Road authorities and water boards are putting out tenders for a machine that keeps people with brush cutters off steep banks. I want us to bid with a petrol-electric, radio-controlled tracked slope mower with a 550 mm cut. Plan for 1,000 a year. Bids are ranked on price, so it has to cost us under €4,000 to build. The buyers also want wearing parts that they can still get in ten years and fit in a depot with ordinary tools.

It has to mow all day on 30 degree banks, and manage short pitches of 40 degrees without tipping or running away, at 2.5 km/h or better. The operator sets the cutting height from the transmitter, at least from 40 to 120 mm. If the engine dies, the crew must still be able to drive it 200 m up the bank to the road. When somebody hits the stop button or the radio drops out, everything halts, the blade within 5 seconds, and the machine stays where it is with the power off. Expect rain, wet grass, dust, stones and the odd stump.

It travels on the crews' small trailers: no more than 1.2 m long and 1.1 m wide at any setting, and 180 kg ready to work. Keep it under 650 mm high without the transmitter, because some of the work is beneath solar panels. We're a sheet-metal and welding shop. There is no money for casting or moulding tools, and welders' hours are our bottleneck.

**Design reasoning**

**What the bank asks of the tracks**

I start with the steepest work at the heaviest permitted mass. At 180 kg the machine weighs 1,766 N. On 30 degrees gravity takes 883 N, and I allow a tenth of the load on the ground for rolling, 153 N, so the tracks must pull 1,036 N all day. On 40 degrees the same sum gives 1,270 N for short spells.

A nine-tooth sprocket on 60 mm track pitch moves the track 540 mm a turn, so its effective radius is 86 mm. A bought 24 V, 500 W brushless gearmotor on each side gives 1.6 N m at 3,000 rpm. Through 32:1, less about a tenth in the gears, that is 46 N m. Two of them pull 2 x 46 / 0.086 = 1,070 N continuously, and 1,860 N at their 80 N m peak. The sprocket turns at 94 rpm, which is 3.0 km/h.

Each motor carries a 6 N m brake that grips when its current fails. Through the gears that is 192 N m a side, or about 4,470 N at the ground, against the 1,135 N that pulls the machine down a 40 degree pitch.

**Fitting a 550 mm blade between two tracks**

A deck ahead of the tracks would cut clear ground, but the track loop is 863 mm long and the deck 737, so the machine would be 1.6 m long. The deck therefore hangs between the tracks. That spaces the tracks at 814 mm between centres, and the blade stays 215 mm inside the machine's edge. Kerbs and walls will need a trimmer afterwards, so a person on the bank; whether the buyers take that is still to be asked.

A low sprocket would put its gearmotor, which reaches 154 mm inboard, where the deck has to move. I raise the sprocket to 283 mm, above the deck and away from stones. An idler in front and two rollers a side carry the ground run.

The electrics need a box 210 mm high. On top of the engine's starter, at 489 mm, it would reach 699 mm and break the height limit. It goes behind the engine instead, with its lid at 512 mm.

**Where petrol ends and electricity begins**

The blade could be electric too, but the engine's shaft carries 12 N m at 3,000 rpm, or 3.8 kW. A generator and a motor of that size would each add cost. So the 224 cc vertical-shaft engine turns the blade directly, and a V-belt drives a 1.5 kW generator for everything else. At full output the generator takes at least 4.8 of those 12 N m, so the cut weakens in thick grass on a steep climb.

Two 12 V, 12 Ah lead-acid blocks drive the tracks without the engine. The 200 m climb takes about 240 s at 52 A, which is 3.5 Ah. Lithium would save weight, but the price aim decides for lead.

The blade is one hardened 42CrMo4 bar with lift wings, and its tips run at 86 m/s. The steel deck leaves 14 mm beside the blade and reaches 11 mm below it. Seven hinged flaps close the front. They are 76 mm long on a rod 113 mm ahead of the cutting circle, so they can't swing into the blade.

**Raising the deck**

Four separate jacks would have to keep in step. I use four cranks in parallel instead, joined by two links and a cross tube, with an actuator on each rail. A 50 mm stroke turns the cranks 43 degrees and moves the deck 106 mm down and 106 mm forward. The blade's edge then runs from 134 down to 28 mm above the ground.

Engine, generator and deck come to about 43 kg, or 422 N. With the deck up they hang 187 mm behind the pivots, and the actuators push at 69 mm: 422 x 187 / 69 / 2 = 570 N each, against 1,500 N rated.

The hard case on level ground is a stump at the lowest cut. At peak drive 1,860 N acts 187 mm below the pivots. Less the deck's own weight, and with only 55 mm of lever in that position, that leaves about 2,840 N on each actuator, which holds 3,000. The margin is thin, and backing into a stump overloads them, as the deck's own weight then adds to the push: (1,860 x 187 + 422 x 81) / 55 / 2, or about 3,470 N each. Downhill the machine's weight adds to the push and can overload them too. On 40 degrees that makes (1,860 + 1,135) x 187 / 55 / 2, or about 5,100 N each before the deck's weight is taken off. The actuators must hold 6,000 N, which adds cost and weight, and their brackets, the M8 pins and the cranks have to be worked out for it. That covers a steady push; the blow of running into a stump at 3.0 km/h comes on top and is to be tested.

**A frame for this shop**

At 1,000 a year, laser-cut and folded sheet needs no special tools. S235 serves for the frame and deck, DC01 for the covers. One 3 mm sheet makes each side plate, with the shelf for the track beam and two walls of the rail; a web and a floor close the rail to a tube. Because welders' time is short, tabs in slots set beams, gussets and crossmembers in place before welding.

The track runs 92 mm outboard of the side plate, so the beam wants to roll upward. Two gussets and two tall motor gussets a side resist that, and the beam is closed to a box between its rollers. At the gearbox a 6 mm plate doubles the 3 mm side.

Roller wheels and flaps are different. At 8,000 and 7,000 a year they repay small press tools, so the wheels are drawn and the flaps stamped. One turned hub serves all six wheels, each on two 6204 bearings that any depot can buy. The sprockets are hardened plate, since they run on the track's steel links.

**Wiring, stopping and building it**

Battery current for the tracks passes a 125 A breaker and a contactor. The contactor stays in only while the processor pulses its relay, so a lost radio link drops it; the stop button breaks its coil circuit directly. The brakes then fall in, the ignition is earthed, the fuel shuts, and a resistor across the generator brakes the blade through the belt. Releasing the button starts nothing. Leads to the lamps and actuators run inside the rails, and those to the engine hang in loops that pay out as the deck swings.

The frame is welded and coated, then gets its wheels, gearmotors and lift. The deck is built up on the bench with engine, generator and cutter, raised from below and held by four M8 pins. It comes out the same way once its leads and throttle cable are off. The box is fitted out next, the batteries after the switchgear, and the tracks go on with the idlers slid back.

**Against the brief**

- Cut: met, 550 mm. Height: met, 28 to 134 mm from the transmitter, against 40 to 120.
- 30 degrees all day: pull not shown, as 1,070 N against 1,036 rests on a guessed rolling drag and leaves out steering. It has to be measured, and the gears made slower if it falls short. Motor heat, the generator's output, the cut with at most 7.2 N m left for the blade and the engine's oil supply at that angle are to be tested.
- 40 degrees: pull met, 1,860 N against 1,270, and still 1,490 N at the lower current limit that 30 degrees calls for. I estimate tipping at 47 degrees, nose up with the deck raised, which is the worst case. That and the grip of the lugs are to be tested. But on 40 degrees 1,766 x cos 40 x tan 47 = 1,450 N at the tracks lifts the nose, so full drive, or the brakes falling in as it backs down, can tip it where the lugs grip. Such pitches must be taken nose downhill, so up them in reverse. A tilt sensor on the control board keeps the machine from entering them nose up: past 33 degrees the board stops the forward drive and lets it only back down, at 1 km/h at most. If the brakes fall in at that pace, the centre of mass swings up at 0.28 x 250 / 367 = 0.19 m/s and rises 1.8 mm; on 40 degrees it would have to rise 367 x (1 - cos 7) = 2.7 mm to go over. On 30 degrees 1,766 x cos 30 x tan 47 = 1,640 N lifts the nose too. Full drive exceeds that, so the controllers' limit must drop from 45 to 36 A, or 1,490 N; full drive and sudden stops nose up are then to be tested there. If the brakes fall in as it backs down there at 3.0 km/h, the centre of mass rises 16 mm, and 367 x (1 - cos 17) = 16 mm takes it over. Past 25 degrees nose up the board therefore lets it back down at 2.5 km/h at most, which makes that rise 11 mm. At 33 degrees that is enough to take it over, so above 30 the pace must fall further. I put the centre of mass 400 mm behind the front end of the ground run and 250 mm up, so it then takes 1,766 x cos 40 x 400 / 250 = 2,160 N to lift the tail, more than full drive gives; a sudden stop on the way down is to be tested.
- Pace: met on 30 degrees if the pull there suffices, 3.0 km/h, or 2.5 when it backs down nose up. On 40 degrees the motors run above their rated torque, so the pace there is to be tested; backing down nose up it is missed, as the board allows only 1 km/h. To mend that, the ground run must be longer or the centre of mass lower; otherwise the buyers must be asked.
- 200 m with the engine dead: not shown. It takes 3.5 Ah, but at 52 A cold or aged 12 Ah blocks may give less. Their maker's curves must settle it, or larger blocks are needed.
- Blade stop: to be tested; I expect about 3 s. Holding with the power off: met at the brakes, 4,470 N against 1,135.
- Size: met. With the deck lowest it is 1,051 mm long; it is 981 wide over the bumper caps and 552 high, against 1,200, 1,100 and 650.
- Mass: not shown. The design figure is 140 kg, but my tally of the pieces is nearer 160 before fuel, oil and the stronger actuators. Those have to be added and held against 180, and the first machine gets weighed.
- Wearing parts: met for bearings, belt and fasteners, which are standard. Blade and sprocket are plain plate parts that we can keep making. The rubber tracks are bought, and ten years' supply of them is still to be secured. The work takes spanners, a puller and a bench press.
- Rain, dust and stones: to be tested. Stumps: missed, as those met downhill or in reverse at full drive are too much for actuators that hold 3,000 N. At the lowest cut, stumps of 28 to 67 mm pass under the flap stop to the blade, which is keyed to the crankshaft; that blow has to be worked out. The fan grilles have only mesh behind them, so they must not be jet-washed.
- Cost: not costed; parts and welders' hours must be priced against €4,000 before we bid. Lead batteries, the small generator and untooled sheet serve it.

Some weak spots remain. At low cuts the deck stands 84 mm ahead of the bumper and meets a stump first. With one idler in the air I expect the frame to twist about 7 mm and the worst weld toes to see about 180 MPa; class 90 weld toes stand that about 250,000 times, so the lifts in its life have to be counted, the joints strengthened if there are more, and a fatigue test run. The open lid's rear corners are soft and may start to yield at about 22 N; they need deeper lips.

Four points are open. They aren't in the model that follows yet, and hold up its release:

- the stronger lift actuators, with their brackets, pins and cranks
- the track controllers' lower current limit
- the lid's deeper lips
- a longer ground run or a lower centre of mass, unless the buyers accept 1 km/h when it backs down 40 degrees nose up

design.py (build123d, millimetres) builds the pieces and their assembly, and ends with product, the parts list, where each made piece names the folder of its shop programs. Its other words: bodies: what moves as one, the first standing still; joins: how the copies of a body hold; joints: a tree, each at 0 in the pose drawn; stops: copies that meet at the end of a range; loops: pins that close a linkage; couples: gears, screws, belts and cables; rolls: how it runs on the floor; cables: drawn only; order: each copy with the way it comes from, and how far; show: about six seconds of the product at work; along: threaded on before the wire is fixed; yearly: how many are made in a year; spec: the ratings, loads, sizes and flows of such a product; drives: what moves each axis; tools: tool points with their payload. Part 1 of 4:

FILE: design.py
"""Radio-controlled tracked slope mower, petrol-electric, 550 mm cut.

The bumper points to -y, the crankshaft stands at x = y = 0, and the machine's own left is +x.
"""

import math

from build123d import *


SIDES = (1, -1)  # left, right
M3_HOLE, M4_HOLE, M5_HOLE, M6_HOLE, M8_HOLE, M10_HOLE, M12_HOLE = 3.4, 4.5, 5.5, 6.6, 9, 11, 13
M6_WIDE_HOLE = 9  # takes up the scatter of bends and welds
M5_CLINCH_HOLE, M6_CLINCH_HOLE, STANDOFF_HOLE = 6.4, 8.7, 4.2
EDGE_BREAK = 0.3  # brushed off the cut edges of sheet pieces that a hand meets and that are too large to tumble

# Frame; every sheet is bent to an inside radius of one thickness
FRAME_X, FRAME_T = 315, 3  # outer face of a side plate
FRAME_FRONT, FRAME_REAR = -433, 328
RAIL_W, RAIL_TOP, RAIL_LIP, RAIL_END = 30, 357, 48, 180
RAIL_X = FRAME_X - RAIL_W / 2
NOSE_Z, NOSE_HOLE, NOSE_HOLE_AT = 262, 11, (-401, 279)
SHELF_W, SHELF_FRONT, SHELF_REAR = 65, -200, 308  # flange that laps onto the track beam
RAIL_CABLE_Y, LAMP_CABLE_Y, RAIL_CABLE_HOLE = 28, -345, 12
TAB_L, TAB_H, TAB_PLAY = 10, 2.5, 0.3  # tabs in slots locate the frame's pieces for welding
GUSSET_YS, GUSSET_TOE, GUSSET_H, GUSSET_T = (-188, 0), 415, 55, 4
# The tracks run 92 outboard of the side plates. Each beam is closed to a box between its rollers, and a full-height gusset on each side of the gearbox
# and a knee lead that moment into the rear crossmember; the closed rails carry the idlers' share to the front one
RAIL_LAP = 60  # the motor plate laps the rail's end, and the front motor gusset stands in the middle of the lap: they take the rail's twist on rough ground
MOTOR_PLATE_FRONT, MOTOR_PLATE_T, MOTOR_GUSSET_YS, MOTOR_GUSSET_H = RAIL_END - RAIL_LAP, 6, (RAIL_END - RAIL_LAP / 2, 291), 166
KNEE_Y, KNEE_W, KNEE_H = 302, 132, 126
BEAM_BOX_T, BEAM_BOX_Z, BEAM_BOX_YS, BEAM_BOX_ANGLES = 2, 90, (96, 263), (90, 70)  # floor, and the walls at its ends
FRONT_BAR_W, FRONT_BAR_H = 60, 42
FRONT_BAR_Y = FRAME_FRONT + FRONT_BAR_W / 2
REAR_BAR_H, REAR_BAR_W, REAR_BAR_T, REAR_BAR_Z = 44, 28, 4, 323
BOX_BOLT_XS, BOX_BOLT_Z = (-280, -170, -60, 60, 170, 280), REAR_BAR_Z

# Bumper and lamps
BUMPER_H, BUMPER_W, BUMPER_WALL, BUMPER_BEND = 40, 20, 2, 60
BUMPER_X, BUMPER_END, BUMPER_Z = 478, 32, 337  # centre line of the swept ends, their straight length
BUMPER_Y = FRAME_FRONT - BUMPER_W / 2
BUMPER_BOLT_XS = (-274, -225, 225, 274)
SMALL_TUBE_D, SMALL_TUBE_BORE = 12, 9  # sleeves in the bumper and the flaps' tube
BUMPER_SLEEVE_HOLE, BUMPER_SLEEVE_L = SMALL_TUBE_D + 0.5, BUMPER_W - BUMPER_WALL
CAP_L, CAP_WALL, CAP_GRIP = 24, 2.5, 0.8
POD_T, POD_FOOT_X, POD_IN_X, POD_OUT_X, POD_H, POD_LIP = 2, 125, 174, 305, 83, 20
POD_BOLT_X = 107
POD_SLOTS, POD_SLOT_W, POD_SLOT_PITCH, POD_SEAT = 5, 6, 12, -1.5  # a grille stands on the crossmember's rounded edge
LAMP_X, LAMP_Y, LAMP_W, LAMP_H, LAMP_Z = 228, -392, 84, 46, 44

# Undercarriage
TRACK_X, TRACK_W, TRACK_LINKS = 407, 150, 33
TRACK_T, TREAD_BASE, TRACK_CORD, TRACK_RIB = 30, 16, 8, 4  # from the roller path: lug tops, lug feet, cords; centre rib inward
GUIDE_H, GUIDE_IN, GUIDE_OUT = 22, 7, 19
ROLLER_D, ROLLER_T, ROLLER_RIM, ROLLER_BEND, ROLLER_GAP = 120, 3, 22, 6, 42
ROLLER_Z = TRACK_T + ROLLER_D / 2
ROLLER_YS = (343, 20)
IDLER_D, IDLER_T, IDLER_Y = 142, 12, -325
IDLER_Z = TRACK_T + TRACK_RIB + IDLER_D / 2
IDLER_BACK, IDLER_FORWARD = 55, 15  # back until the track's lugs lift over the rear roller, forward as it stretches
SPROCKET_Y, SPROCKET_Z = 248, 283
SPROCKET_TEETH, SPROCKET_ROOT, SPROCKET_TIP, SPROCKET_T = 9, 148, 188, 12
SPROCKET_PCD, SPROCKET_PILOT = 68, 45
BEAM_W, BEAM_T, BEAM_TOP, BEAM_BOTTOM = 100, 4, 166, 68
BEAM_NOSE, BEAM_FRONT, BEAM_REAR = -375, -335, 315  # front of its walls, and the ends of its back
BEAM_INSIDE = BEAM_W - 2 * BEAM_T
WINDOW_Y, WINDOW_L, WINDOW_Z = -156, 42, 110
AXLE_D, AXLE_L, AXLE_HOLE = 20, 150, 20.5
BEARING_D, BEARING_W, BEARING_PRESS = 47, 14, 0.03  # 6204-2RS
BEARING_SEAT = BEARING_D - BEARING_PRESS
HUB_D, HUB_BORE, HUB_L, HUB_STEP = 60, 41, 64, 57
HUB_FLOAT = 1  # one seat is deeper than its bearing, so that the shoulders put no end load on the balls
WHEEL_BORE = HUB_STEP + 0.2
SPACER_D, SPACER_BORE = 28, 21
FORK_W, FORK_T, FORK_H, FORK_BACK = 91.2, 8, 40, 92
BEARING_SPACER_L = HUB_L - 2 * BEARING_W
ROLLER_SPACER_L = (BEAM_INSIDE - HUB_L) / 2 - 0.3  # the axle bolt draws the beam's walls in
IDLER_SPACER_L = (FORK_W - HUB_L) / 2 - FORK_T
TENSION_T, TENSION_D, TENSION_L = 8, 12, 130  # the screw is fast in the fork and slides in the plate
TENSION_Y = WINDOW_Y + WINDOW_L / 2  # the plate's face, on which the adjusting nut bears

# Gearmotor, measured along its shaft from the mounting face
DRIVE_X = FRAME_X - FRAME_T
GEARBOX_R, GEARBOX_L, GEARBOX_PCD, SNOUT_D, SNOUT_L = 48, 56, 78, 56, 66
WHEEL_D, LAY_PINION_D, LAY_GEAR_D, PINION_D = 84, 14, 64, 12  # pitch circles
LAY_UP = (WHEEL_D + LAY_PINION_D) / 2
MOTOR_UP = LAY_UP + (LAY_GEAR_D + PINION_D) / 2
MOTOR_D, MOTOR_L, BRAKE_D, BRAKE_L = 92, 76, 76, 22
SHAFT_D, KEY_W, KEY_H, KEY_SEAT, KEYWAY_TOP = 25, 8, 7, 8.5, 15.8  # DIN 6885 key 8 x 7, in gearbox and engine
DRIVE_HUB_L, DRIVE_HUB_BOSS, DRIVE_FLANGE_D, DRIVE_FLANGE_T = 45, 32, 92, 10
DRIVE_HUB_X = TRACK_X + SPROCKET_T / 2 - DRIVE_HUB_BOSS
CASTLE_D, CASTLE_H, CASTLE_PIN = 16, 19, 15.5

# Deck lift
LINK_T = 6
PIVOT_YS, PIVOT_Z = (-307, -2), 335
PIVOT_D, PIVOT_HOLE, PIVOT_EYE = 16, 16.5, 22
PIN_HOLE, PIN_EYE = 8.2, 12
BUSH_PLAY, BUSH_FLOAT = 0.1, 1  # on the diameter, and to each side of a lever, as the weldments' widths scatter
PIVOT_FLANGE_D, PIVOT_FLANGE_T, PIN_FLANGE_D, PIN_FLANGE_T = 30, 3, 18, 6
LEVER_LEAN, LEVER_PIN, LEVER_TUBE = 6, 70, 118
ARM_L, ARM_DROP = 204, 23.4
TUBE_D, TUBE_WALL, TUBE_L = 22, 2, 690
LINK_W, LUG_H, LUG_R = 24, 28, 12
ROD_SPACER_L = 8.5  # keeps the rod's eye midway between its levers
SLEEVE_D, SLEEVE_BORE = 25, 17  # inside the rail
LEVER_X = FRAME_X + PIVOT_FLANGE_T + BUSH_FLOAT + LINK_T / 2
CRANK_X = FRAME_X - RAIL_W - PIVOT_FLANGE_T - BUSH_FLOAT - LINK_T / 2
LINK_X = CRANK_X - LINK_T - PIN_FLANGE_T - BUSH_FLOAT
ACTUATOR_Y, ACTUATOR_Z, ACTUATOR_STROKE = -72, 392, 50
ROD_D, ACTUATOR_L, ACTUATOR_MOTOR_D, ACTUATOR_MOTOR_UP = 20, 166, 46, 42
CLEVIS_W, CLEVIS_T, CLEVIS_BOLTS = 25, 2, (20, 42)

# Deck and cutter; heights from the deck's top
DECK_T, DECK_W, DECK_H, DECK_FRONT, DECK_REAR = 3, 584, 103, -412, 300
DECK_CORNER_X, DECK_CORNER_Y = 110, 205
DECK_LIP, DECK_LIP_ANGLE, DECK_RELIEF, SKIRT_R = 38, 70, 3, 6
RIM_T, RIM_W, RIM_X, RIM_FRONT = 4, 36, 302, 160  # guards the rear skirts
FLAP_COUNT, FLAP_W, FLAP_PITCH, FLAP_T, FLAP_L, FLAP_EYE = 7, 81, 82, 2, 76, SMALL_TUBE_D + 0.6
FLAP_Y, FLAP_Z, FLAP_ROD_D, FLAP_ROD_L, FLAP_THREAD = -388, -36, 8, 608, 18
DECK_INSIDE = DECK_W - 2 * DECK_T
FLAP_TUBE_L = DECK_INSIDE - 1  # goes in between the coated skirts with play, and rides on the rod
FLAP_STOP_Y, FLAP_STOP_H = -398, 50  # behind the lip
SEAT_T, ENGINE_PCD, CRANK_HOLE = 8, 203, 70
ENGINE_BOLT_ANGLES = (90, 210, 330)
GENERATOR_Y, GENERATOR_D, GENERATOR_H, GENERATOR_PCD, GENERATOR_SHAFT = 211, 120, 92, 84, 17
GENERATOR_KEY, GENERATOR_KEY_SEAT, GENERATOR_KEYWAY_TOP = 5, 5.5, 10.8  # DIN 6885 key 5 x 5
GENERATOR_BOLTS, GENERATOR_PLATE_T = (152, 64), 6
GENERATOR_IN, GENERATOR_OUT = 20, 25  # it slides in to take the belt and out to tighten it
GENERATOR_SLIDE, SLIDE_Y = GENERATOR_IN + GENERATOR_OUT, GENERATOR_Y + (GENERATOR_OUT - GENERATOR_IN) / 2
GENERATOR_OPENING = (104, 126)
PULLEY_DS, PULLEY_W, BELT_Z = (106, 80), 20, -25  # pitch diameters
BELT_W, BELT_H, BELT_TOP, GROOVE_DEPTH, GROOVE_ANGLE = 13, 8, 3.3, 12, 34  # section A, ISO 4183
SHIELD_W, SHIELD_T, SHIELD_H, SHIELD_FLANGE, SHIELD_FRONT, SHIELD_REAR = 126, 1.5, 56, 25, -62, 296
SHIELD_BOLT_X, SHIELD_BOLT_YS, SHIELD_HOLE = 77, (0, SLIDE_Y), 48
BLADE_HUB_D, BLADE_HUB_L, BLADE_FLANGE_D, BLADE_FLANGE_T, BLADE_PCD = 42, 53, 84, 10, 62
BLADE_Z = BELT_Z - PULLEY_W / 2 - BLADE_HUB_L  # its upper face
CUT_D, BLADE_W, BLADE_T, BLADE_BEND = 550, 56, 4, 10
WING_L, WING_W, WING_ANGLE, WING_YS, WING_RUN, TIP_LEAN = 87, 23, 35, (18, -3), 12, 7  # its bend slants from root to tip
SCALLOP_L, SCALLOP_R, NECK_L, NECK_Y = 149, 50, 108, 12  # from the tip
EDGE_L, EDGE_ANGLE, EDGE_LAND = 130, 25, 0.6
BLADE_WASHER = (10.5, 23, 2.5)  # DIN 6796, drawn pressed flat
CRANK_THREAD = 9.525  # 3/8-24 UNF

# Cover and control box
COVER_T, COVER_X, COVER_FRONT, COVER_REAR, COVER_TOP = 2, 318, 88, 326, 512
NOTCH_X, NOTCH_Y = 168, 153
CHEEK_X, COVER_FOOT_L, COVER_FOOT_Y = 180, 42, 60
COVER_SCREW_X, COVER_SCREW_Y = 248, 291
VENT_W, VENT_L, VENT_PITCH, VENT_Y, VENT_ROWS = 8, 56, 14, 106, ((13, 472), (11, 401))  # count and height of each row
THROTTLE_X, THROTTLE_Z, THROTTLE_SCREWS, THROTTLE_LEAN = 236, 424, 80, -6
BOX_T, BOX_X, BOX_BOTTOM, BOX_REAR, BOX_SILL = 2, 312.5, 302, 493, 38
BOX_SLOPE = 80  # of the lid, at 45 degrees
LID_T, LID_X, LID_LIP, LID_FRONT, LID_OPENS = 1.5, 316, 13, 329, 120
GRIP_W, GRIP_L = 120, 18  # finger tab on its lower edge
LEDGE_W, SEAL_W, SEAL_T, SEAL_ROOM = 15, 10, 4, 2.8  # foam on the front wall's ledge, squeezed by 30% under the lid
HINGE_X, HINGE_W, HINGE_R, HINGE_SCREWS, HINGE_REACH = 198, 50, 4.5, 30, 24
HINGE_Y, HINGE_Z = FRAME_REAR - 2, COVER_TOP + HINGE_R
KNOB_Z = 322
STOP_Y, STOP_HOLE, COLLAR_T = 374, 22.3, 1
GAUGE_X, GAUGE_CUT, SWITCH_X, SWITCH_CUT = -108, (45.5, 26), -52, (19.2, 12.9)
FAN_Y, FAN_Z, FAN_S, FAN_T, FAN_P = 409, 393, 92, 25, 82.5
FILTER_T = 1.5  # between fan and grille
SOCKET_Y, SOCKET_Z, SOCKET_CUT, SOCKET_SCREWS = 383, 467, (27.5, 20), 40
CONTROLLER_X, CONTROLLER_Y, CONTROLLER_Z = 200, 200, 440  # middle of its back
CONTROLLER_L, CONTROLLER_H, CONTROLLER_D, CONTROLLER_SCREWS = 130, 86, 40, 144
BRACKET_W, BRACKET_BOTTOM = 160, 418
GROMMET_XS, GROMMET_Z, GROMMET_HOLE = (-70, 0, 70), 372, 30
BATTERY, BATTERY_Y = (151, 98, 95), 421
TRAY_T, STRAP_T, STRAP_W, STRAP_BOLT_X, BATTERY_PLAY = 1.5, 3, 30, 173, 1.5
PAD_L, PAD_T, PAD_ROOM = 40, 6, 4  # foam, squeezed by a third between strap and battery
BAY_X, BAY_YS, BAY_SCREWS = -236, (362, 413, 462), 64  # breaker, contactor and solenoid on the box's floor
REGULATOR, REGULATOR_BASE, REGULATOR_AT, REGULATOR_SCREWS = (80, 108, 125), 42, (232, 416), 124  # its fins stand in the stream of the outlet fan
FUSE_X, MINUS_X, WALL_UNIT_Z, WALL_UNIT_SCREWS = -245, 170, 424, 104  # fuse block and minus bar on the box's front wall
BOARD, BOARD_T, BOARD_X, BOARD_Z, BOARD_HOLES, STANDOFF_L = (200, 90), 1.6, -80, 440, (95, 80), 10
TERMINALS = {"contactor": -84, "starter": -72, "ignition": -60, "left brake": -48, "right brake": -36, "left lamp": -24, "right lamp": -12,
             "left lift": 24, "right lift": 36, "fuel valve": 48, "regulator": 60, "supply": 72, "power": 84}  # along the board's lower edge
PLUGS = {"receiver": -80, "left controller": -56, "right controller": -26, "stop": 18, "switch": 36, "gauge": 52, "left fan": 64, "right fan": 76}  # along its upper edge
BOARD_ROW = 35  # of both, from the board's middle
RECEIVER_X, RECEIVER_Z, RECEIVER_SCREWS, AERIAL_HOLE = 70, 465, 60, 11
REAR_AERIAL, REAR_AERIAL_L = (100, 480), 70  # hangs under the box, behind the tracks and clear of the sheet metal
TRANSMITTER_X, TRANSMITTER_Y, TRANSMITTER_H = -93, 321, 105


def polar(radius, angle):
    return radius * math.cos(math.radians(angle)), radius * math.sin(math.radians(angle))


# Places that follow from the sizes, as (y, z) from a lift pivot
PIN_AT = polar(LEVER_PIN, 90 + LEVER_LEAN)
TUBE_AT = polar(LEVER_TUBE, 90 + LEVER_LEAN)
LUG_AT = polar(ARM_L, -ARM_DROP)
PIN_YS, PIN_Z = [y + PIN_AT[0] for y in PIVOT_YS], PIVOT_Z + PIN_AT[1]
LUG_YS, LUG_Z = [y + LUG_AT[0] for y in PIVOT_YS], PIVOT_Z + LUG_AT[1]
DECK_Z = LUG_Z - LUG_H
ENGINE_Z = DECK_Z + SEAT_T
ACTUATOR_OUT = math.hypot(PIN_YS[0] - ACTUATOR_Y, PIN_Z - ACTUATOR_Z)
ACTUATOR_WAY = (0, (PIN_YS[0] - ACTUATOR_Y) / ACTUATOR_OUT, (PIN_Z - ACTUATOR_Z) / ACTUATOR_OUT)
BOX_FLOOR = BOX_BOTTOM + BOX_T
LEDGE_Z = COVER_TOP - LID_T - SEAL_ROOM
BATTERY_TOP = BOX_FLOOR + TRAY_T + BATTERY[2]
LID_SLOPE = Plane((0, BOX_REAR - BOX_SLOPE / 2, COVER_TOP - BOX_SLOPE / 2), (1, 0, 0), (0, 1, 1))

UP = (Align.CENTER, Align.CENTER, Align.MIN)
CUT = Mode.SUBTRACT


# Features that many pieces share

def side_plane(x):
    """Sketches in (y, z) and extrudes toward +x."""
    return Plane.YZ.offset(x)


def front_plane(y):
    """Sketches in (x, z) and extrudes toward -y."""
    return Plane.XZ.offset(-y)


def level(z):
    return Plane.XY.offset(z)


def outline(*corners, mode=Mode.ADD):
    """Adds a polygon to the sketch; a corner given as (u, v, r) is rounded."""
    edges, ends = [], []
    for before, here, after in zip(corners[-1:] + corners[:-1], corners, corners[1:] + corners[:1]):
        p, r = Vector(*here[:2]), here[2] if len(here) > 2 else 0
        a, b = (Vector(*before[:2]) - p).normalized(), (Vector(*after[:2]) - p).normalized()
        half = math.radians(a.get_angle(b)) / 2
        ends.append((p + a * r / math.tan(half), p + b * r / math.tan(half)))
        if r:
            edges.append(Edge.make_three_point_arc(ends[-1][0], p + (a + b).normalized() * (r / math.sin(half) - r), ends[-1][1]))
    edges += [Edge.make_line(a[1], b[0]) for a, b in zip(ends, ends[1:] + ends[:1]) if (a[1] - b[0]).length > 1e-6]
    add(Face(Wire(edges)), mode=mode)


def both_halves(*corners):
    """The corners of a symmetric outline, from those of its +u half."""
    return [*corners, *[(-c[0], *c[1:]) for c in reversed(corners) if c[0]]]


def bent_section(t, *corners):
    """Adds the section of a bent sheet to the sketch; the metal lies left of the line through the corners."""
    ways = [(Vector(*b) - Vector(*a)).normalized() for a, b in zip(corners, corners[1:])]
    near, far = [], []
    for p, a, b in zip(corners, ways[:1] + ways, ways + ways[-1:]):
        q = Vector(*p) + Vector(-a.Y - b.Y, a.X + b.X) * t / (1 + a.dot(b))
        turn = a.cross(b).Z
        radii = (0, 0) if abs(turn) < 1e-9 else (2 * t, t) if turn > 0 else (t, 2 * t)
        near.append((*p, radii[0]))
        far.append((q.X, q.Y, radii[1]))
    outline(*near, *reversed(far))


def fold(sheet, start, end, angle, t, radius=None):
    """Adds a bend to the sheet that lies on that plane, right of its edge from start to end; a positive angle folds toward the plane's z.
    Returns the flange's plane: x along the edge from start, y away from the bend."""
    a, b, r = sheet.from_local_coords(start), sheet.from_local_coords(end), radius or t
    edge, rise = Plane(a, b - a, sheet.z_dir), sheet.z_dir * t
    axis = Axis(a + sheet.z_dir * (t + r if angle > 0 else -r), (b - a) * math.copysign(1, angle))
    add(Solid.revolve(Face(Wire.make_polygon([a, b, b + rise, a + rise])), abs(angle), axis))
    turned = Vertex(a).rotate(axis, abs(angle)).center()
    return Plane(turned, edge.x_dir, edge.z_dir.rotate(Axis((0, 0, 0), axis.direction), abs(angle)))


def break_edges(sheet, size, leave=()):
    """Takes a chamfer off the cut edges on both faces of a flat or folded sheet. Screw holes and the edges to leave stay square; a size of 0 leaves the sheet as cut."""
    if not size:
        return
    faces_at = {}
    for face in sheet.faces():
        for edge in face.edges():
            faces_at.setdefault(edge, []).append(face)
    skin, wedges = list(sheet.faces().sort_by(SortBy.AREA)[-2:]), []
    for face in skin:  # grows through the bends
        for edge in face.edges():
            other, = [f for f in faces_at[edge] if f != face]
            corner = edge @ 0
            up, out = face.normal_at(corner), other.normal_at(corner)
            if up.dot(out) > 0.5:
                skin += [other] if other not in skin else []
            elif not edge.is_closed and edge not in leave:
                clear = corner + (up + out) * size / 5
                section = Wire.make_polygon([clear, clear - up * size * 1.4, clear - out * size * 1.4])
                wedges.append(Solid.sweep(Face(section), edge, is_frenet=True))
    add(wedges, mode=CUT)


def wrap_angles(wheels):
    """For wheels (u, v, r) listed anticlockwise: the angles at which a band runs on to each and off it."""
    off = [math.degrees(math.atan2(b[1] - a[1], b[0] - a[0]) - math.acos((a[2] - b[2]) / math.dist(a[:2], b[:2]))) for a, b in zip(wheels, wheels[1:] + wheels[:1])]
    return [(on, on + (leave - on) % 360) for on, leave in zip(off[-1:] + off[:-1], off)]


def band(wheels, grow=0):
    """The closed line of a band round those wheels."""
    arcs = [[Vector(u, v) + Vector(*polar(r + grow, a)) for a in (on, (on + off) / 2, off)] for (u, v, r), (on, off) in zip(wheels, wrap_angles(wheels))]
    return Wire([edge for a, b in zip(arcs, arcs[1:] + arcs[:1]) for edge in (Edge.make_three_point_arc(*a), Edge.make_line(a[2], b[0]))])


def block(xs, ys, zs, r=0, mode=Mode.ADD):
    """Adds a block between those coordinates, its upright edges rounded to r."""
    with BuildSketch(level(zs[0])) as plan:
        outline((xs[0], ys[0], r), (xs[1], ys[0], r), (xs[1], ys[1], r), (xs[0], ys[1], r))
    extrude(plan.sketch, amount=zs[1] - zs[0], mode=mode)


def bar(d, start, end, mode=Mode.ADD):
    """Adds a round bar from point to point, or bores a hole."""
    way = Vector(end) - Vector(start)
    add(Solid.make_cylinder(d / 2, way.length, Plane(start, z_dir=way)), mode=mode)


def turned(*profile, mode=Mode.ADD):
    """Revolves a profile of (radius, z) about z."""
    with BuildSketch(Plane.XZ) as section:
        outline(*profile)
    revolve(section.sketch, Axis.Z, mode=mode)


def holes(plane, places, d, depth):
    """Holes from that plane along its z."""
    with BuildSketch(plane) as pattern:
        with Locations(*places):
            Circle(d / 2)
    extrude(pattern.sketch, amount=depth, mode=CUT)


def tab_slots(plane, places, size, depth):
    """Slots for tabs of that size, from the plane along its z."""
    with BuildSketch(plane) as pattern:
        with Locations(*places):
            Rectangle(size[0] + TAB_PLAY, size[1] + TAB_PLAY)
    extrude(pattern.sketch, amount=depth, mode=CUT)


def grid(du, dv, u=0, v=0):
    """The four corners of a rectangle round (u, v)."""
    return [(u + i * du / 2, v + k * dv / 2) for i in SIDES for k in SIDES]


def ring_profile(bore, d, length, edge=0.5):
    """A bush with its outer edges chamfered."""
    return [(bore / 2, 0), (d / 2 - edge, 0), (d / 2, edge), (d / 2, length - edge), (d / 2 - edge, length), (bore / 2, length)]


def make_ring(bore, d, length, edge=0.3):
    with BuildPart() as ring:
        turned(*ring_profile(bore, d, length, edge))
    return ring.part


def hub_keyway(width, top, length):
    block((0, top), (-width / 2, width / 2), (0, length), mode=CUT)


def shaft_keyway(width, seat, z, length):
    with BuildSketch(side_plane(seat)) as slot:
        with Locations((0, z)):
            SlotOverall(length, width, rotation=90)
    extrude(slot.sketch, amount=width, mode=CUT)


# Frame

RAIL_HOLES = [(COVER_FOOT_Y, M6_CLINCH_HOLE), (RAIL_CABLE_Y, RAIL_CABLE_HOLE), *[(ACTUATOR_Y + y, M6_CLINCH_HOLE) for y in CLEVIS_BOLTS]]
GEARBOX_BOLTS = [polar(GEARBOX_PCD / 2, 45 + 90 * k) for k in range(4)]
SHELF_TOP = BEAM_TOP + FRAME_T
REAR_BAR_BOTTOM = REAR_BAR_Z - REAR_BAR_H / 2
GUSSET_TAB_Z, KNEE_TAB_Z, FRONT_TAB_Z, REAR_TAB_Y = SHELF_TOP + GUSSET_H / 2, REAR_BAR_BOTTOM - KNEE_H / 2, RAIL_TOP - 25, FRAME_REAR - 18


def make_left_side_plate(edge_break=EDGE_BREAK):
    """Rail, side and the shelf for the track beam in one sheet; its outer face lies on x = 0."""
    shoulder, foot = RAIL_TOP - 4 * FRAME_T, SHELF_TOP + 4 * FRAME_T
    with BuildPart() as plate:
        with BuildSketch(front_plane(FRAME_REAR)):
            bent_section(FRAME_T, (SHELF_W, SHELF_TOP), (0, SHELF_TOP), (0, RAIL_TOP), (-RAIL_W, RAIL_TOP))
        extrude(amount=FRAME_REAR - FRAME_FRONT)
        with BuildSketch(Plane.YZ):
            outline((FRAME_FRONT, RAIL_TOP + 1), (FRAME_FRONT, RAIL_TOP - RAIL_LIP - 4), (FRAME_FRONT + 18, NOSE_Z, 8), (SHELF_FRONT - 55, NOSE_Z, 40),
                    (SHELF_FRONT, foot + 25, 20), (SHELF_FRONT, BEAM_TOP - 1), (SHELF_REAR, BEAM_TOP - 1), (SHELF_REAR, foot + 10, 10),
                    (FRAME_REAR, SPROCKET_Z - 45, 20), (FRAME_REAR, shoulder), (RAIL_END, shoulder, 3), (RAIL_END, RAIL_TOP + 1))
        extrude(amount=SHELF_W + 1, both=True, mode=Mode.INTERSECT)
        break_edges(plate, edge_break)
        holes(side_plane(-FRAME_T), [(y, PIVOT_Z) for y in PIVOT_YS], PIVOT_HOLE, FRAME_T)
        holes(side_plane(-FRAME_T), [(SPROCKET_Y, SPROCKET_Z)], SNOUT_D + 2, FRAME_T)
        holes(side_plane(-FRAME_T), [(SPROCKET_Y + u, SPROCKET_Z + v) for u, v in GEARBOX_BOLTS], M8_HOLE, FRAME_T)
        holes(side_plane(-FRAME_T), [NOSE_HOLE_AT], NOSE_HOLE, FRAME_T)
        tab_slots(side_plane(-FRAME_T), [(KNEE_Y, KNEE_TAB_Z), *[(y, GUSSET_TAB_Z) for y in GUSSET_YS]], (GUSSET_T, TAB_L), FRAME_T)
        tab_slots(side_plane(-FRAME_T), [(REAR_TAB_Y, REAR_BAR_BOTTOM + REAR_BAR_T / 2)], (TAB_L, REAR_BAR_T), FRAME_T)
        for y, d in RAIL_HOLES:
            holes(level(RAIL_TOP), [(-RAIL_W / 2, y)], d, -FRAME_T)
    return plate.part


def make_right_side_plate(edge_break=EDGE_BREAK):
    with BuildPart() as plate:
        add(make_left_side_plate(edge_break))
        mirror(about=Plane.YZ, mode=Mode.REPLACE)
    return plate.part


def make_rail_web():
    # The rail's inner wall, drawn in (y, z); welded under the flange, as the brake can't fold so narrow a channel
    top, bottom = RAIL_TOP - FRAME_T, RAIL_TOP - RAIL_LIP
    with BuildPart() as web:
        with BuildSketch():
            outline((FRAME_FRONT, top), (FRAME_FRONT, bottom), (RAIL_END, bottom), (RAIL_END, top))
            with Locations(*[(y, PIVOT_Z) for y in PIVOT_YS]):
                Circle(PIVOT_HOLE / 2, mode=CUT)
        extrude(amount=FRAME_T)
        tab_slots(Plane.XY, [(FRAME_FRONT + FRONT_BAR_W - FRAME_T / 2, FRONT_TAB_Z)], (FRAME_T, TAB_L), FRAME_T)
    return web.part


def make_rail_floor():
    # Closes the rail to a tube
    half = RAIL_W / 2 - FRAME_T
    with BuildPart() as floor:
        block((-half, half), (FRAME_FRONT, RAIL_END), (0, FRAME_T))
        holes(Plane.XY, [(0, LAMP_CABLE_Y)], RAIL_CABLE_HOLE, FRAME_T)
    return floor.part


def make_motor_plate():
    """Drawn in (y, z) and welded all round; it centres the gearbox, and doubles the side plate from the shelf up to the rear crossmember and the rail's bend."""
    foot, top, lap_top, rear = SHELF_TOP + FRAME_T, RAIL_TOP - 5 * FRAME_T, RAIL_TOP - 2 * FRAME_T, FRAME_REAR - FRAME_T
    with BuildPart() as plate:
        with BuildSketch():
            outline((MOTOR_PLATE_FRONT, foot, 4), (SHELF_REAR - FRAME_T, foot, 3), (SHELF_REAR - FRAME_T, foot + 21, 10), (rear, SPROCKET_Z - 43, 20), (rear, top, 6),
                    (RAIL_END + 24, top, 12), (RAIL_END, lap_top), (MOTOR_PLATE_FRONT, lap_top, 12))
            with Locations((SPROCKET_Y, SPROCKET_Z)):
                Circle(SNOUT_D / 2 + 0.25, mode=CUT)
                with Locations(*GEARBOX_BOLTS):
                    Circle(M8_HOLE / 2, mode=CUT)
        extrude(amount=MOTOR_PLATE_T / 2, both=True)
    return plate.part


def gusset_foot(x):
    """In (x, z), from the wall at x: over the shelf and down onto the beam, with a tab in the middle of the beam's back."""
    edge, near, far = FRAME_X + SHELF_W + 1, TRACK_X - TAB_L / 2, TRACK_X + TAB_L / 2
    return [(x, SHELF_TOP + 8), (x + 8, SHELF_TOP), (edge, SHELF_TOP), (edge, BEAM_TOP), (near, BEAM_TOP), (near, BEAM_TOP - TAB_H), (far, BEAM_TOP - TAB_H), (far, BEAM_TOP),
            (GUSSET_TOE, BEAM_TOP), (GUSSET_TOE, BEAM_TOP + 8)]


def make_gusset():
    """Its two tabs set the beam square to the side plate and in the sprocket's plane."""
    top = SHELF_TOP + GUSSET_H
    with BuildPart() as gusset:
        with BuildSketch():
            outline(*gusset_foot(FRAME_X), (FRAME_X + 6, top), (FRAME_X, top))
            with Locations((FRAME_X, GUSSET_TAB_Z)):
                Rectangle(2 * TAB_H, TAB_L)
        extrude(amount=GUSSET_T / 2, both=True)
    return gusset.part


def make_motor_gusset():
    """Stands against the motor plate; its edge passes inside the sprocket."""
    wall, top = FRAME_X + MOTOR_PLATE_T, SHELF_TOP + MOTOR_GUSSET_H
    with BuildPart() as gusset:
        with BuildSketch():
            outline(*gusset_foot(wall), (TRACK_X - 13, BEAM_TOP + 24, 30), (wall + 6, top), (wall, top))
        extrude(amount=GUSSET_T / 2, both=True)
    return gusset.part


def make_knee():
    """Drawn in (x, z), under the rear crossmember."""
    top, bottom = REAR_BAR_BOTTOM, REAR_BAR_BOTTOM - KNEE_H
    with BuildPart() as knee:
        with BuildSketch():
            outline((DRIVE_X, top - 6), (DRIVE_X - 6, top), (DRIVE_X - KNEE_W, top), (DRIVE_X - KNEE_W, top - 8), (DRIVE_X - 12, bottom), (DRIVE_X, bottom))
            with Locations((DRIVE_X, KNEE_TAB_Z)):
                Rectangle(2 * TAB_H, TAB_L)
        extrude(amount=GUSSET_T / 2, both=True)
    return knee.part


def make_front_crossmember(edge_break=EDGE_BREAK):
    """A channel, open below; the origin lies in the middle of its top."""
    half = FRONT_BAR_W / 2
    with BuildPart() as channel:
        with BuildSketch(Plane.YZ):
            bent_section(FRAME_T, (half, -FRONT_BAR_H), (half, 0), (-half, 0), (-half, -FRONT_BAR_H))
        extrude(amount=FRAME_X - RAIL_W, both=True)
        with Locations((0, half - FRAME_T / 2, FRONT_TAB_Z - RAIL_TOP)):
            Box(2 * (FRAME_X - RAIL_W + TAB_H), FRAME_T, TAB_L)  # a tab at each end
        holes(front_plane(-half), [(x, BUMPER_Z - RAIL_TOP) for x in BUMPER_BOLT_XS], M8_HOLE, -FRAME_T)
        holes(Plane.XY, [(s * POD_BOLT_X, 0) for s in SIDES] + [(s * LAMP_X, LAMP_Y - FRONT_BAR_Y) for s in SIDES], M8_HOLE, -FRAME_T)
        break_edges(channel, edge_break)
    return channel.part


def make_rear_crossmember():
    """A channel, open to the front; the origin lies in the middle of its back."""
    half = REAR_BAR_H / 2
    with BuildPart() as channel:
        with BuildSketch(Plane.YZ):
            bent_section(REAR_BAR_T, (-REAR_BAR_W, -half), (0, -half), (0, half), (-REAR_BAR_W, half))
        extrude(amount=DRIVE_X, both=True)
        with Locations((0, REAR_TAB_Y - FRAME_REAR, -half)):
            Box(2 * (DRIVE_X + TAB_H), TAB_L, REAR_BAR_T, align=UP)  # a tab at each end
        holes(Plane.XZ, [(x, 0) for x in BOX_BOLT_XS], M8_HOLE, REAR_BAR_T)
    return channel.part


def make_track_beam(edge_break=EDGE_BREAK):
    """A channel, open below, with a window at each side for the tension screw's nuts."""
    half = BEAM_W / 2
    with BuildPart() as beam:
        with BuildSketch(Plane.XZ):
            bent_section(BEAM_T, (half, BEAM_BOTTOM - 1), (half, BEAM_TOP), (-half, BEAM_TOP), (-half, BEAM_BOTTOM - 1))
        extrude(amount=ROLLER_YS[0] + ROLLER_D / 2, both=True)
        with BuildSketch(Plane.YZ):
            outline((BEAM_FRONT, BEAM_TOP + 1), (BEAM_FRONT, BEAM_TOP - 10), (BEAM_NOSE, BEAM_TOP - 10, 38), (BEAM_NOSE, BEAM_BOTTOM, 49),
                    (ROLLER_YS[0] + 25, BEAM_BOTTOM, 20), (ROLLER_YS[0] + 25, ROLLER_Z + 10, 20), (BEAM_REAR, BEAM_TOP - 11), (BEAM_REAR, BEAM_TOP + 1))
            with Locations(*[(y, ROLLER_Z) for y in ROLLER_YS]):
                Circle(AXLE_HOLE / 2, mode=CUT)
            SlotCenterPoint((IDLER_Y + (IDLER_BACK - IDLER_FORWARD) / 2, IDLER_Z), (IDLER_Y + IDLER_BACK, IDLER_Z), AXLE_HOLE, mode=CUT)
        extrude(amount=BEAM_W, both=True, mode=Mode.INTERSECT)
        block((-GUIDE_OUT - 6, GUIDE_OUT + 6), (BEAM_FRONT - 20, IDLER_Y + 82), (BEAM_TOP - BEAM_T, BEAM_TOP), 8, CUT)  # room for the guide lugs
        block((-IDLER_T, IDLER_T), (BEAM_FRONT, IDLER_Y + 120), (BEAM_TOP - BEAM_T, BEAM_TOP), 8, CUT)  # and for the idler, slid back
        for s in SIDES:
            with BuildSketch(side_plane(s * (half - 32))):
                with Locations((WINDOW_Y, WINDOW_Z)):
                    RectangleRounded(WINDOW_L, BEAM_W, 6, align=(Align.CENTER, Align.MIN))
            extrude(amount=s * half, mode=CUT)
        break_edges(beam, edge_break)
        tab_slots(level(BEAM_TOP), [(0, y) for y in GUSSET_YS + MOTOR_GUSSET_YS], (TAB_L, GUSSET_T), -BEAM_T)
        tab_slots(level(BEAM_TOP), [(0, TENSION_Y + TENSION_T / 2)], (TAB_L, TENSION_T), -BEAM_T)
    return beam.part


def make_beam_box():
    """A floor with a wall at each end; the rear wall leans over the roller and ends under a motor gusset."""
    half, floor, t = BEAM_INSIDE / 2, level(BEAM_BOX_Z), BEAM_BOX_T
    with BuildPart() as box:
        block((-half, half), BEAM_BOX_YS, (BEAM_BOX_Z, BEAM_BOX_Z + t))
        holes(floor, [(0, sum(BEAM_BOX_YS) / 2)], 12, t)  # drain
        for s, y, angle in zip(SIDES, BEAM_BOX_YS, BEAM_BOX_ANGLES):
            run, rise = polar(1, angle)
            length = (BEAM_TOP - BEAM_T - BEAM_BOX_Z - t * (2 - run)) / rise
            with BuildSketch(fold(floor, (s * half, y), (-s * half, y), angle, t)):
                outline((0, 0), (2 * half, 0), (2 * half, length - 6), (2 * half - 6, length), (6, length), (0, length - 6))
            extrude(amount=t)
    return box.part


def make_tension_plate():
    top, half = BEAM_TOP - BEAM_T - IDLER_Z, BEAM_INSIDE / 2
    with BuildPart() as plate:
        with BuildSketch():
            outline(*both_halves((half, -24), (half, top - 6), (half - 6, top), (TAB_L / 2, top), (TAB_L / 2, top + TAB_H)))
            Circle(M12_HOLE / 2, mode=CUT)
        extrude(amount=TENSION_T)
    return plate.part


def make_bumper():
    with BuildPart() as bumper:
        with BuildLine() as path:
            FilletPolyline((-BUMPER_X, BUMPER_BEND + BUMPER_END), (-BUMPER_X, 0), (BUMPER_X, 0), (BUMPER_X, BUMPER_BEND + BUMPER_END), radius=BUMPER_BEND)
        with BuildSketch(front_plane(BUMPER_BEND + BUMPER_END)):
            with Locations((-BUMPER_X, 0)):
                RectangleRounded(BUMPER_W, BUMPER_H, 2 * BUMPER_WALL)
                RectangleRounded(BUMPER_W - 2 * BUMPER_WALL, BUMPER_H - 2 * BUMPER_WALL, BUMPER_WALL, mode=CUT)
        sweep(path=path.wire())
        holes(front_plane(BUMPER_W / 2), [(x, 0) for x in BUMPER_BOLT_XS], M8_HOLE, BUMPER_W)
        holes(front_plane(BUMPER_W / 2), [(x, 0) for x in BUMPER_BOLT_XS], BUMPER_SLEEVE_HOLE, BUMPER_WALL)
    return bumper.part


def make_bumper_sleeve():
    return make_ring(SMALL_TUBE_BORE, SMALL_TUBE_D, BUMPER_SLEEVE_L)


def make_lamp_bridge(edge_break=EDGE_BREAK):
    """The strip that lies on the front crossmember and rises to a hood over each lamp."""
    hood = [(POD_FOOT_X, POD_T), (POD_IN_X, POD_H), (POD_OUT_X, POD_H), (POD_OUT_X, POD_H - POD_LIP)]
    with BuildPart() as bridge:
        with BuildSketch(Plane.XZ):
            bent_section(POD_T, *reversed(hood), *[(-x, z) for x, z in hood])
        extrude(amount=FRONT_BAR_W / 2, both=True)
        holes(Plane.XY, [(s * POD_BOLT_X, 0) for s in SIDES], M8_HOLE, POD_T)
        break_edges(bridge, edge_break)
    return bridge.part


def make_lamp_grille():
    """Closes the front of a hood; drawn in the bridge's (x, z)."""
    lean = math.atan2(POD_IN_X - POD_FOOT_X, POD_H - POD_T)

    def inside(z):
        return POD_FOOT_X + (z - POD_T) * math.tan(lean) + POD_T / math.cos(lean)

    with BuildPart() as grille:
        with BuildSketch():
            outline((inside(POD_T), POD_T), (inside(POD_T), POD_SEAT), (POD_OUT_X - 31, POD_SEAT, 2), (POD_OUT_X - POD_T, POD_H - POD_LIP), (POD_OUT_X - POD_T, POD_H - POD_T, POD_T),
                    (inside(POD_H - POD_T), POD_H - POD_T, POD_T))
            for k in range(POD_SLOTS):
                z = 15 + k * POD_SLOT_PITCH
                start, end = inside(z) + 16, POD_OUT_X - 52 + 5 * k
                SlotCenterPoint(((start + end) / 2, z), (end, z), POD_SLOT_W, mode=CUT)
        extrude(amount=POD_T / 2, both=True)
    return grille.part


# Wheels

HUB_SEATS = (BEARING_W, BEARING_W + HUB_FLOAT)  # their depths, at +z and -z


def make_wheel_hub():
    """Serves rollers and idlers alike: a bearing seat in each end, and a step for each roller wheel."""
    end = HUB_L / 2
    upper, lower = [[(HUB_D / 2, ROLLER_GAP / 2), (HUB_STEP / 2, ROLLER_GAP / 2), (HUB_STEP / 2, end - 1), (HUB_STEP / 2 - 1, end), (BEARING_SEAT / 2 + 0.5, end),
                     (BEARING_SEAT / 2, end - 0.5), (BEARING_SEAT / 2, end - depth), (HUB_BORE / 2, end - depth)] for depth in HUB_SEATS]
    with BuildPart() as hub:
        turned(*upper, *[(r, -z) for r, z in reversed(lower)])
    return hub.part


def make_roller_wheel():
    """A drawn cup; the outside of its floor lies on z = 0."""
    bore, rim = WHEEL_BORE / 2, ROLLER_D / 2
    with BuildPart() as wheel:
        turned((bore, 0), (rim, 0, ROLLER_BEND + ROLLER_T), (rim, ROLLER_RIM), (rim - ROLLER_T, ROLLER_RIM), (rim - ROLLER_T, ROLLER_T, ROLLER_BEND), (bore, ROLLER_T))
    return wheel.part


def make_idler_disc():
    with BuildPart() as disc:
        with BuildSketch():
            Circle(IDLER_D / 2)
            Circle(HUB_D / 2 + 0.15, mode=CUT)
            with PolarLocations((IDLER_D + HUB_D) / 4, 6):
                Circle(8, mode=CUT)
        extrude(amount=IDLER_T / 2, both=True)
    return disc.part


def make_idler_fork():
    """The origin lies on the idler's axle; the tension screw is bolted through its back, pushes it and holds it level."""
    half = FORK_W / 2
    with BuildPart() as fork:
        with BuildSketch():
            bent_section(FORK_T, (half, -FORK_H / 2), (half, FORK_BACK), (-half, FORK_BACK), (-half, -FORK_H / 2))
        extrude(amount=FORK_H / 2, both=True)
        holes(side_plane(-half), [(0, 0)], AXLE_HOLE, FORK_W)
        holes(front_plane(FORK_BACK), [(0, 0)], M12_HOLE, FORK_T)
    return fork.part


def make_bearing_spacer():
    return make_ring(SPACER_BORE, SPACER_D, BEARING_SPACER_L, 0.5)


def make_roller_spacer():
    return make_ring(SPACER_BORE, SPACER_D, ROLLER_SPACER_L, 0.5)


def make_idler_spacer():
    return make_ring(SPACER_BORE, SPACER_D, IDLER_SPACER_L, 0.5)


SPROCKET_BOLTS = [polar(SPROCKET_PCD / 2, 45 + 90 * k) for k in range(4)]


def make_sprocket():
    root, tip = SPROCKET_ROOT / 2, SPROCKET_TIP / 2
    with BuildSketch() as window:
        with BuildLine():
            CenterArc((0, 0), (DRIVE_FLANGE_D + 16) / 2, -24, 48)
        SlotArc(window.pending_edges[0], 18)
    with BuildPart() as sprocket:
        with BuildSketch() as plate:
            Circle(root)
            with PolarLocations(0, SPROCKET_TEETH, start_angle=90):
                outline((root - 4, -12.5), (tip, -4.5, 3), (tip, 4.5, 3), (root - 4, 12.5))
            fillet([v for v in plate.vertices() if abs(Vector(v).length - root) < 0.01 and v.Y], 6)
            Circle(SPROCKET_PILOT / 2 + 0.15, mode=CUT)
            with Locations(*SPROCKET_BOLTS):
                Circle(M8_HOLE / 2, mode=CUT)
            with PolarLocations(0, 4):
                add(window.sketch, mode=CUT)
        extrude(amount=SPROCKET_T)
    return sprocket.part


def hub_profile(boss_d, boss_l, flange_d, flange_t, length):
    """A flanged hub on a 25 mm shaft, from the end of its boss."""
    top = boss_l + flange_t
    nose = [(boss_d / 2, top), (boss_d / 2, length - 1), (boss_d / 2 - 1, length)] if length > top else []
    return [(SHAFT_D / 2, 0.5), (SHAFT_D / 2 + 0.5, 0), (boss_d / 2 - 1, 0), (boss_d / 2, 1), (boss_d / 2, boss_l), (flange_d / 2 - 0.5, boss_l),
            (flange_d / 2, boss_l + 0.5), (flange_d / 2, top - 0.5), (flange_d / 2 - 0.5, top), *nose, (SHAFT_D / 2, length)]


def make_sprocket_hub():
    with BuildPart() as hub:
        turned(*hub_profile(SPROCKET_PILOT, DRIVE_HUB_BOSS, DRIVE_FLANGE_D, DRIVE_FLANGE_T, DRIVE_HUB_L))
        hub_keyway(KEY_W, KEYWAY_TOP, DRIVE_HUB_L)
        holes(level(DRIVE_HUB_BOSS), SPROCKET_BOLTS, 8, DRIVE_FLANGE_T)
    return hub.part


# Deck lift; levers are drawn in (y, z) round their pivot, as they stand with the deck up

PIVOT_BOSS, TUBE_BOSS, PIN_BOSS = (0, 0, 21), (*TUBE_AT, 18), (*PIN_AT, 14)
LUG_BOSS = (*LUG_AT, LUG_R)


def make_lever(*bosses):
    """A flat lever with an arm from the pivot to each boss."""
    with BuildPart() as lever:
        with BuildSketch():
            for boss in bosses:
                add(Face(band([PIVOT_BOSS, boss])))
            Circle(PIVOT_EYE / 2, mode=CUT)
            with Locations(PIN_AT, *[LUG_AT] * (LUG_BOSS in bosses)):
                Circle(PIN_HOLE / 2, mode=CUT)
            if TUBE_BOSS in bosses:
                with Locations(TUBE_AT):
                    Circle(TUBE_D / 2 + 0.15, mode=CUT)
        extrude(amount=LINK_T / 2, both=True)
    return lever.part


def make_outer_lever():
    return make_lever(TUBE_BOSS)


def make_front_crank(edge_break=EDGE_BREAK):
    with BuildPart() as crank:
        add(make_lever(TUBE_BOSS, LUG_BOSS))
        break_edges(crank, edge_break)
    return crank.part


def make_rear_crank():
    return make_lever(PIN_BOSS, LUG_BOSS)


def make_tube(d, bore, length):
    with BuildPart() as tube:
        with BuildSketch():
            Circle(d / 2)
            Circle(bore / 2, mode=CUT)
        extrude(amount=length / 2, both=True)
    return tube.part


def make_cross_tube():
    return make_tube(TUBE_D, TUBE_D - 2 * TUBE_WALL, TUBE_L)


LINK_L = PIVOT_YS[1] - PIVOT_YS[0]


def make_lift_link(edge_break=EDGE_BREAK):
    with BuildPart() as link:
        with BuildSketch():
            SlotCenterPoint((LINK_L / 2, 0), (0, 0), LINK_W)
            with Locations((0, 0), (LINK_L, 0)):
                Circle(PIN_EYE / 2, mode=CUT)
        extrude(amount=LINK_T / 2, both=True)
        break_edges(link, edge_break)
    return link.part


def bush_profile(bore, eye, flange_d, flange_t):
    """Its bolt clamps it; the lever turns on its barrel, which is a little longer than the lever is thick."""
    barrel, end = (eye - BUSH_PLAY) / 2, flange_t + LINK_T + 2 * BUSH_FLOAT
    return [(bore / 2, 0), (flange_d / 2, 0), (flange_d / 2, flange_t), (barrel, flange_t), (barrel, end - 0.3), (barrel - 0.3, end), (bore / 2, end)]


PIVOT_BUSH = bush_profile(PIVOT_HOLE, PIVOT_EYE, PIVOT_FLANGE_D, PIVOT_FLANGE_T)
PIN_BUSH = bush_profile(PIN_HOLE, PIN_EYE, PIN_FLANGE_D, PIN_FLANGE_T)
SLEEVE_L = RAIL_W - 2 * FRAME_T - 0.4


def make_pivot_bush():
    with BuildPart() as bush:
        turned(*PIVOT_BUSH)
    return bush.part


def make_pin_bush():
    with BuildPart() as bush:
        turned(*PIN_BUSH)
    return bush.part


def make_rod_spacer():
    return make_ring(SMALL_TUBE_BORE, SMALL_TUBE_D, ROD_SPACER_L)


def make_rail_sleeve():
    return make_ring(SLEEVE_BORE, SLEEVE_D, SLEEVE_L, 0.5)


def make_actuator_bracket():
    """The origin lies on the rail, under the actuator's rear pin."""
    half, pin = CLEVIS_W / 2, ACTUATOR_Z - RAIL_TOP
    tail = CLEVIS_BOLTS[1] + 12
    with BuildPart() as bracket:
        with BuildSketch(front_plane(tail)):
            bent_section(CLEVIS_T, (-half, pin + 14), (-half, 0), (half, 0), (half, pin + 14))
        extrude(amount=tail + 12)
        with BuildSketch(Plane.YZ):
            outline((-12, -1), (tail, -1), (tail, 22, 4), (12, pin + 13, 8), (-12, pin + 13, 8))
            with Locations((0, pin)):
                Circle(PIN_HOLE / 2, mode=CUT)
        extrude(amount=CLEVIS_W, both=True, mode=Mode.INTERSECT)
        holes(Plane.XY, [(0, y) for y in CLEVIS_BOLTS], M6_HOLE, CLEVIS_T)
    return bracket.part


# Deck; its origin lies on the crankshaft, in its top face

ENGINE_BOLTS = [polar(ENGINE_PCD / 2, a) for a in ENGINE_BOLT_ANGLES]
GENERATOR_FEET = grid(*GENERATOR_BOLTS, 0, SLIDE_Y)

GENERATOR_SCREWS = [polar(GENERATOR_PCD / 2, 45 + 90 * k) for k in range(4)]
SHIELD_BOLTS = [(s * SHIELD_BOLT_X, y) for s in SIDES for y in SHIELD_BOLT_YS]
DECK_CORNERS = both_halves((DECK_W / 2 - 2 * DECK_T, DECK_FRONT), (DECK_W / 2 - 2 * DECK_T, DECK_CORNER_Y), (DECK_CORNER_X, DECK_REAR))  # where its bends begin


def drive_openings(generator_bolt, shield_bolt):
    """Cuts the openings that deck and engine seat share."""
    Circle(CRANK_HOLE / 2, mode=CUT)
    with Locations((0, SLIDE_Y)):
        RectangleRounded(*GENERATOR_OPENING, 30, mode=CUT)
    for places, d in ((ENGINE_BOLTS, M10_HOLE), (GENERATOR_FEET, generator_bolt), (SHIELD_BOLTS, shield_bolt)):
        with Locations(*places):
            Circle(d / 2, mode=CUT)


def make_deck(edge_break=EDGE_BREAK):
    # The four seams between its skirts are welded shut; the beads are left out
    under, corners, skirt = level(-DECK_T), DECK_CORNERS, DECK_H - 2 * DECK_T
    with BuildPart() as deck:
        with BuildSketch(under):
            outline(*corners)
            drive_openings(M8_HOLE, M6_HOLE)
        extrude(amount=DECK_T)
        for end, start in zip(corners, corners[1:] + corners[:1]):
            relief = (Vector(end) - Vector(start)).normalized() * DECK_RELIEF
            length = math.dist(start, end) - DECK_RELIEF
            angle, height = (DECK_LIP_ANGLE, DECK_LIP) if start == corners[0] else (90, skirt)
            with BuildSketch(fold(under, Vector(start) + relief, Vector(end) - relief, -angle, DECK_T)):
                outline((0, 0), (length - DECK_RELIEF, 0), (length - DECK_RELIEF, DECK_T), (length, DECK_T), (length, height, SKIRT_R), (-DECK_RELIEF, height, SKIRT_R), (-DECK_RELIEF, DECK_T), (0, DECK_T))
            extrude(amount=DECK_T)
        holes(side_plane(-DECK_W / 2), [(FLAP_Y, FLAP_Z)], FLAP_ROD_D + 0.4, DECK_W)
        break_edges(deck, edge_break)
    return deck.part


def make_deck_rim(edge_break=EDGE_BREAK):
    """Lies flat round the foot of the rear skirts and ties them to the sides, so that a stump can't fold them into the blade."""
    with BuildSketch() as skirts:
        outline(*DECK_CORNERS)
        offset(amount=2 * DECK_T, kind=Kind.INTERSECTION)
    with BuildPart() as rim:
        with BuildSketch() as plate:
            offset(skirts.sketch, RIM_W, kind=Kind.INTERSECTION)
            outline(*both_halves((RIM_X, RIM_FRONT), (RIM_X, DECK_W)), mode=Mode.INTERSECT)
            fillet(plate.vertices().filter_by(lambda v: v.Y > DECK_CORNER_Y), RIM_W)
            add(skirts.sketch, mode=CUT)
        extrude(amount=RIM_T)
        break_edges(rim, edge_break)
    return rim.part


def make_flap_stop():
    """Hangs in front of the flaps' eyes, so that they yield inward only. Drawn in (x, z) from the deck's underside."""
    half = DECK_INSIDE / 2
    with BuildPart() as stop:
        with BuildSketch():
            outline(*both_halves((half, -FLAP_STOP_H), (half, -5), (half - 5, 0)))
        extrude(amount=DECK_T)
    return stop.part


def make_engine_seat():
    with BuildPart() as seat:
        with BuildSketch():
            outline(*both_halves((30, -60, 20), (108, -78, 18), (108, -25, 20), (92, 20, 30), (92, DECK_REAR + 0.5, 10)))
            drive_openings(8, 6)
            with Locations(*[(s * 48, 92) for s in SIDES]):
                RectangleRounded(44, 84, 16, mode=CUT)
        extrude(amount=SEAT_T)
    return seat.part


def make_deck_lug():
    with BuildPart() as lug:
        with BuildSketch():
            outline(*both_halves((16, -LUG_H), (LUG_R - 1, LUG_R, LUG_R - 1)))
            Circle(PIN_EYE / 2, mode=CUT)
        extrude(amount=LINK_T / 2, both=True)
    return lug.part


def make_deck_flap():
    """Hangs from its tube, which lies along x through the origin."""
    leaf = Plane((-FLAP_W / 2, -FLAP_EYE / 2, 0), (1, 0, 0), (0, -1, 0))
    with BuildPart() as flap:
        with BuildSketch(leaf):
            outline((0, 0), (0, -FLAP_L, 3), (FLAP_W, -FLAP_L, 3), (FLAP_W, 0))
        extrude(amount=FLAP_T)
        fold(leaf, (0, 0), (FLAP_W, 0), -290, FLAP_T, FLAP_EYE / 2)
    return flap.part


def make_flap_tube():
    return make_tube(SMALL_TUBE_D, SMALL_TUBE_BORE, FLAP_TUBE_L)


def make_flap_rod():
    with BuildPart() as rod:
        Cylinder(FLAP_ROD_D / 2, FLAP_ROD_L)
        chamfer(rod.edges().filter_by(GeomType.CIRCLE), 0.8)
    return rod.part


def make_generator_plate():
    with BuildPart() as plate:
        with BuildSketch():
            RectangleRounded(GENERATOR_BOLTS[0] + 28, GENERATOR_BOLTS[1] + GENERATOR_SLIDE + 28, 12)
            Circle(25.25, mode=CUT)  # the generator's 50 mm pilot
            with Locations(*GENERATOR_SCREWS):
                Circle(M6_HOLE / 2, mode=CUT)
            with Locations(*grid(*GENERATOR_BOLTS)):
                SlotCenterToCenter(GENERATOR_SLIDE, M8_HOLE, rotation=90, mode=CUT)
        extrude(amount=GENERATOR_PLATE_T)
    return plate.part


FLANK = math.tan(math.radians(GROOVE_ANGLE / 2))


def make_pulley(pitch_d, bore, key, keyway_top):
    rim, middle, floor = pitch_d / 2 + BELT_TOP, PULLEY_W / 2, BELT_W / 2 - GROOVE_DEPTH * FLANK
    with BuildPart() as pulley:
        turned((bore / 2, 0), (rim - 0.5, 0), (rim, 0.5), (rim, middle - BELT_W / 2), (rim - GROOVE_DEPTH, middle - floor), (rim - GROOVE_DEPTH, middle + floor),
               (rim, middle + BELT_W / 2), (rim, PULLEY_W - 0.5), (rim - 0.5, PULLEY_W), (bore / 2 + 0.5, PULLEY_W), (bore / 2, PULLEY_W - 0.5))
        hub_keyway(key, keyway_top, PULLEY_W)
    return pulley.part


def make_engine_pulley():
    return make_pulley(PULLEY_DS[0], SHAFT_D, KEY_W, KEYWAY_TOP)


def make_generator_pulley():
    return make_pulley(PULLEY_DS[1], GENERATOR_SHAFT, GENERATOR_KEY, GENERATOR_KEYWAY_TOP)


def make_belt_shield():
    """A trough under the belt; the origin lies on the crankshaft, in the deck's underside."""
    half, floor = SHIELD_W / 2, level(-SHIELD_H)
    flat, nose = half - 2 * SHIELD_T, SHIELD_H - 2 * SHIELD_T - 1
    with BuildPart() as shield:
        with BuildSketch(front_plane(SHIELD_REAR)):
            bent_section(SHIELD_T, (-half - SHIELD_FLANGE, -SHIELD_T), (-half, -SHIELD_T), (-half, -SHIELD_H), (half, -SHIELD_H), (half, -SHIELD_T), (half + SHIELD_FLANGE, -SHIELD_T))
        extrude(amount=SHIELD_REAR - SHIELD_FRONT)
        for s in SIDES:
            block((s * flat, s * (half + SHIELD_FLANGE)), (SHIELD_FRONT, SHIELD_FRONT + 26), (-14, 0), mode=CUT)  # clears the engine's bolts
        with BuildSketch(fold(floor, (flat, SHIELD_FRONT), (-flat, SHIELD_FRONT), 90, SHIELD_T)):
            outline((0, 0), (2 * flat, 0), (2 * flat, nose, 2), (0, nose, 2))
        extrude(amount=SHIELD_T)
        holes(floor, [(0, 0)], SHIELD_HOLE, SHIELD_T)
        holes(Plane.XY, SHIELD_BOLTS, M6_HOLE, -SHIELD_T)
    return shield.part


BLADE_BOLTS = [(s * BLADE_PCD / 2, 0) for s in SIDES]
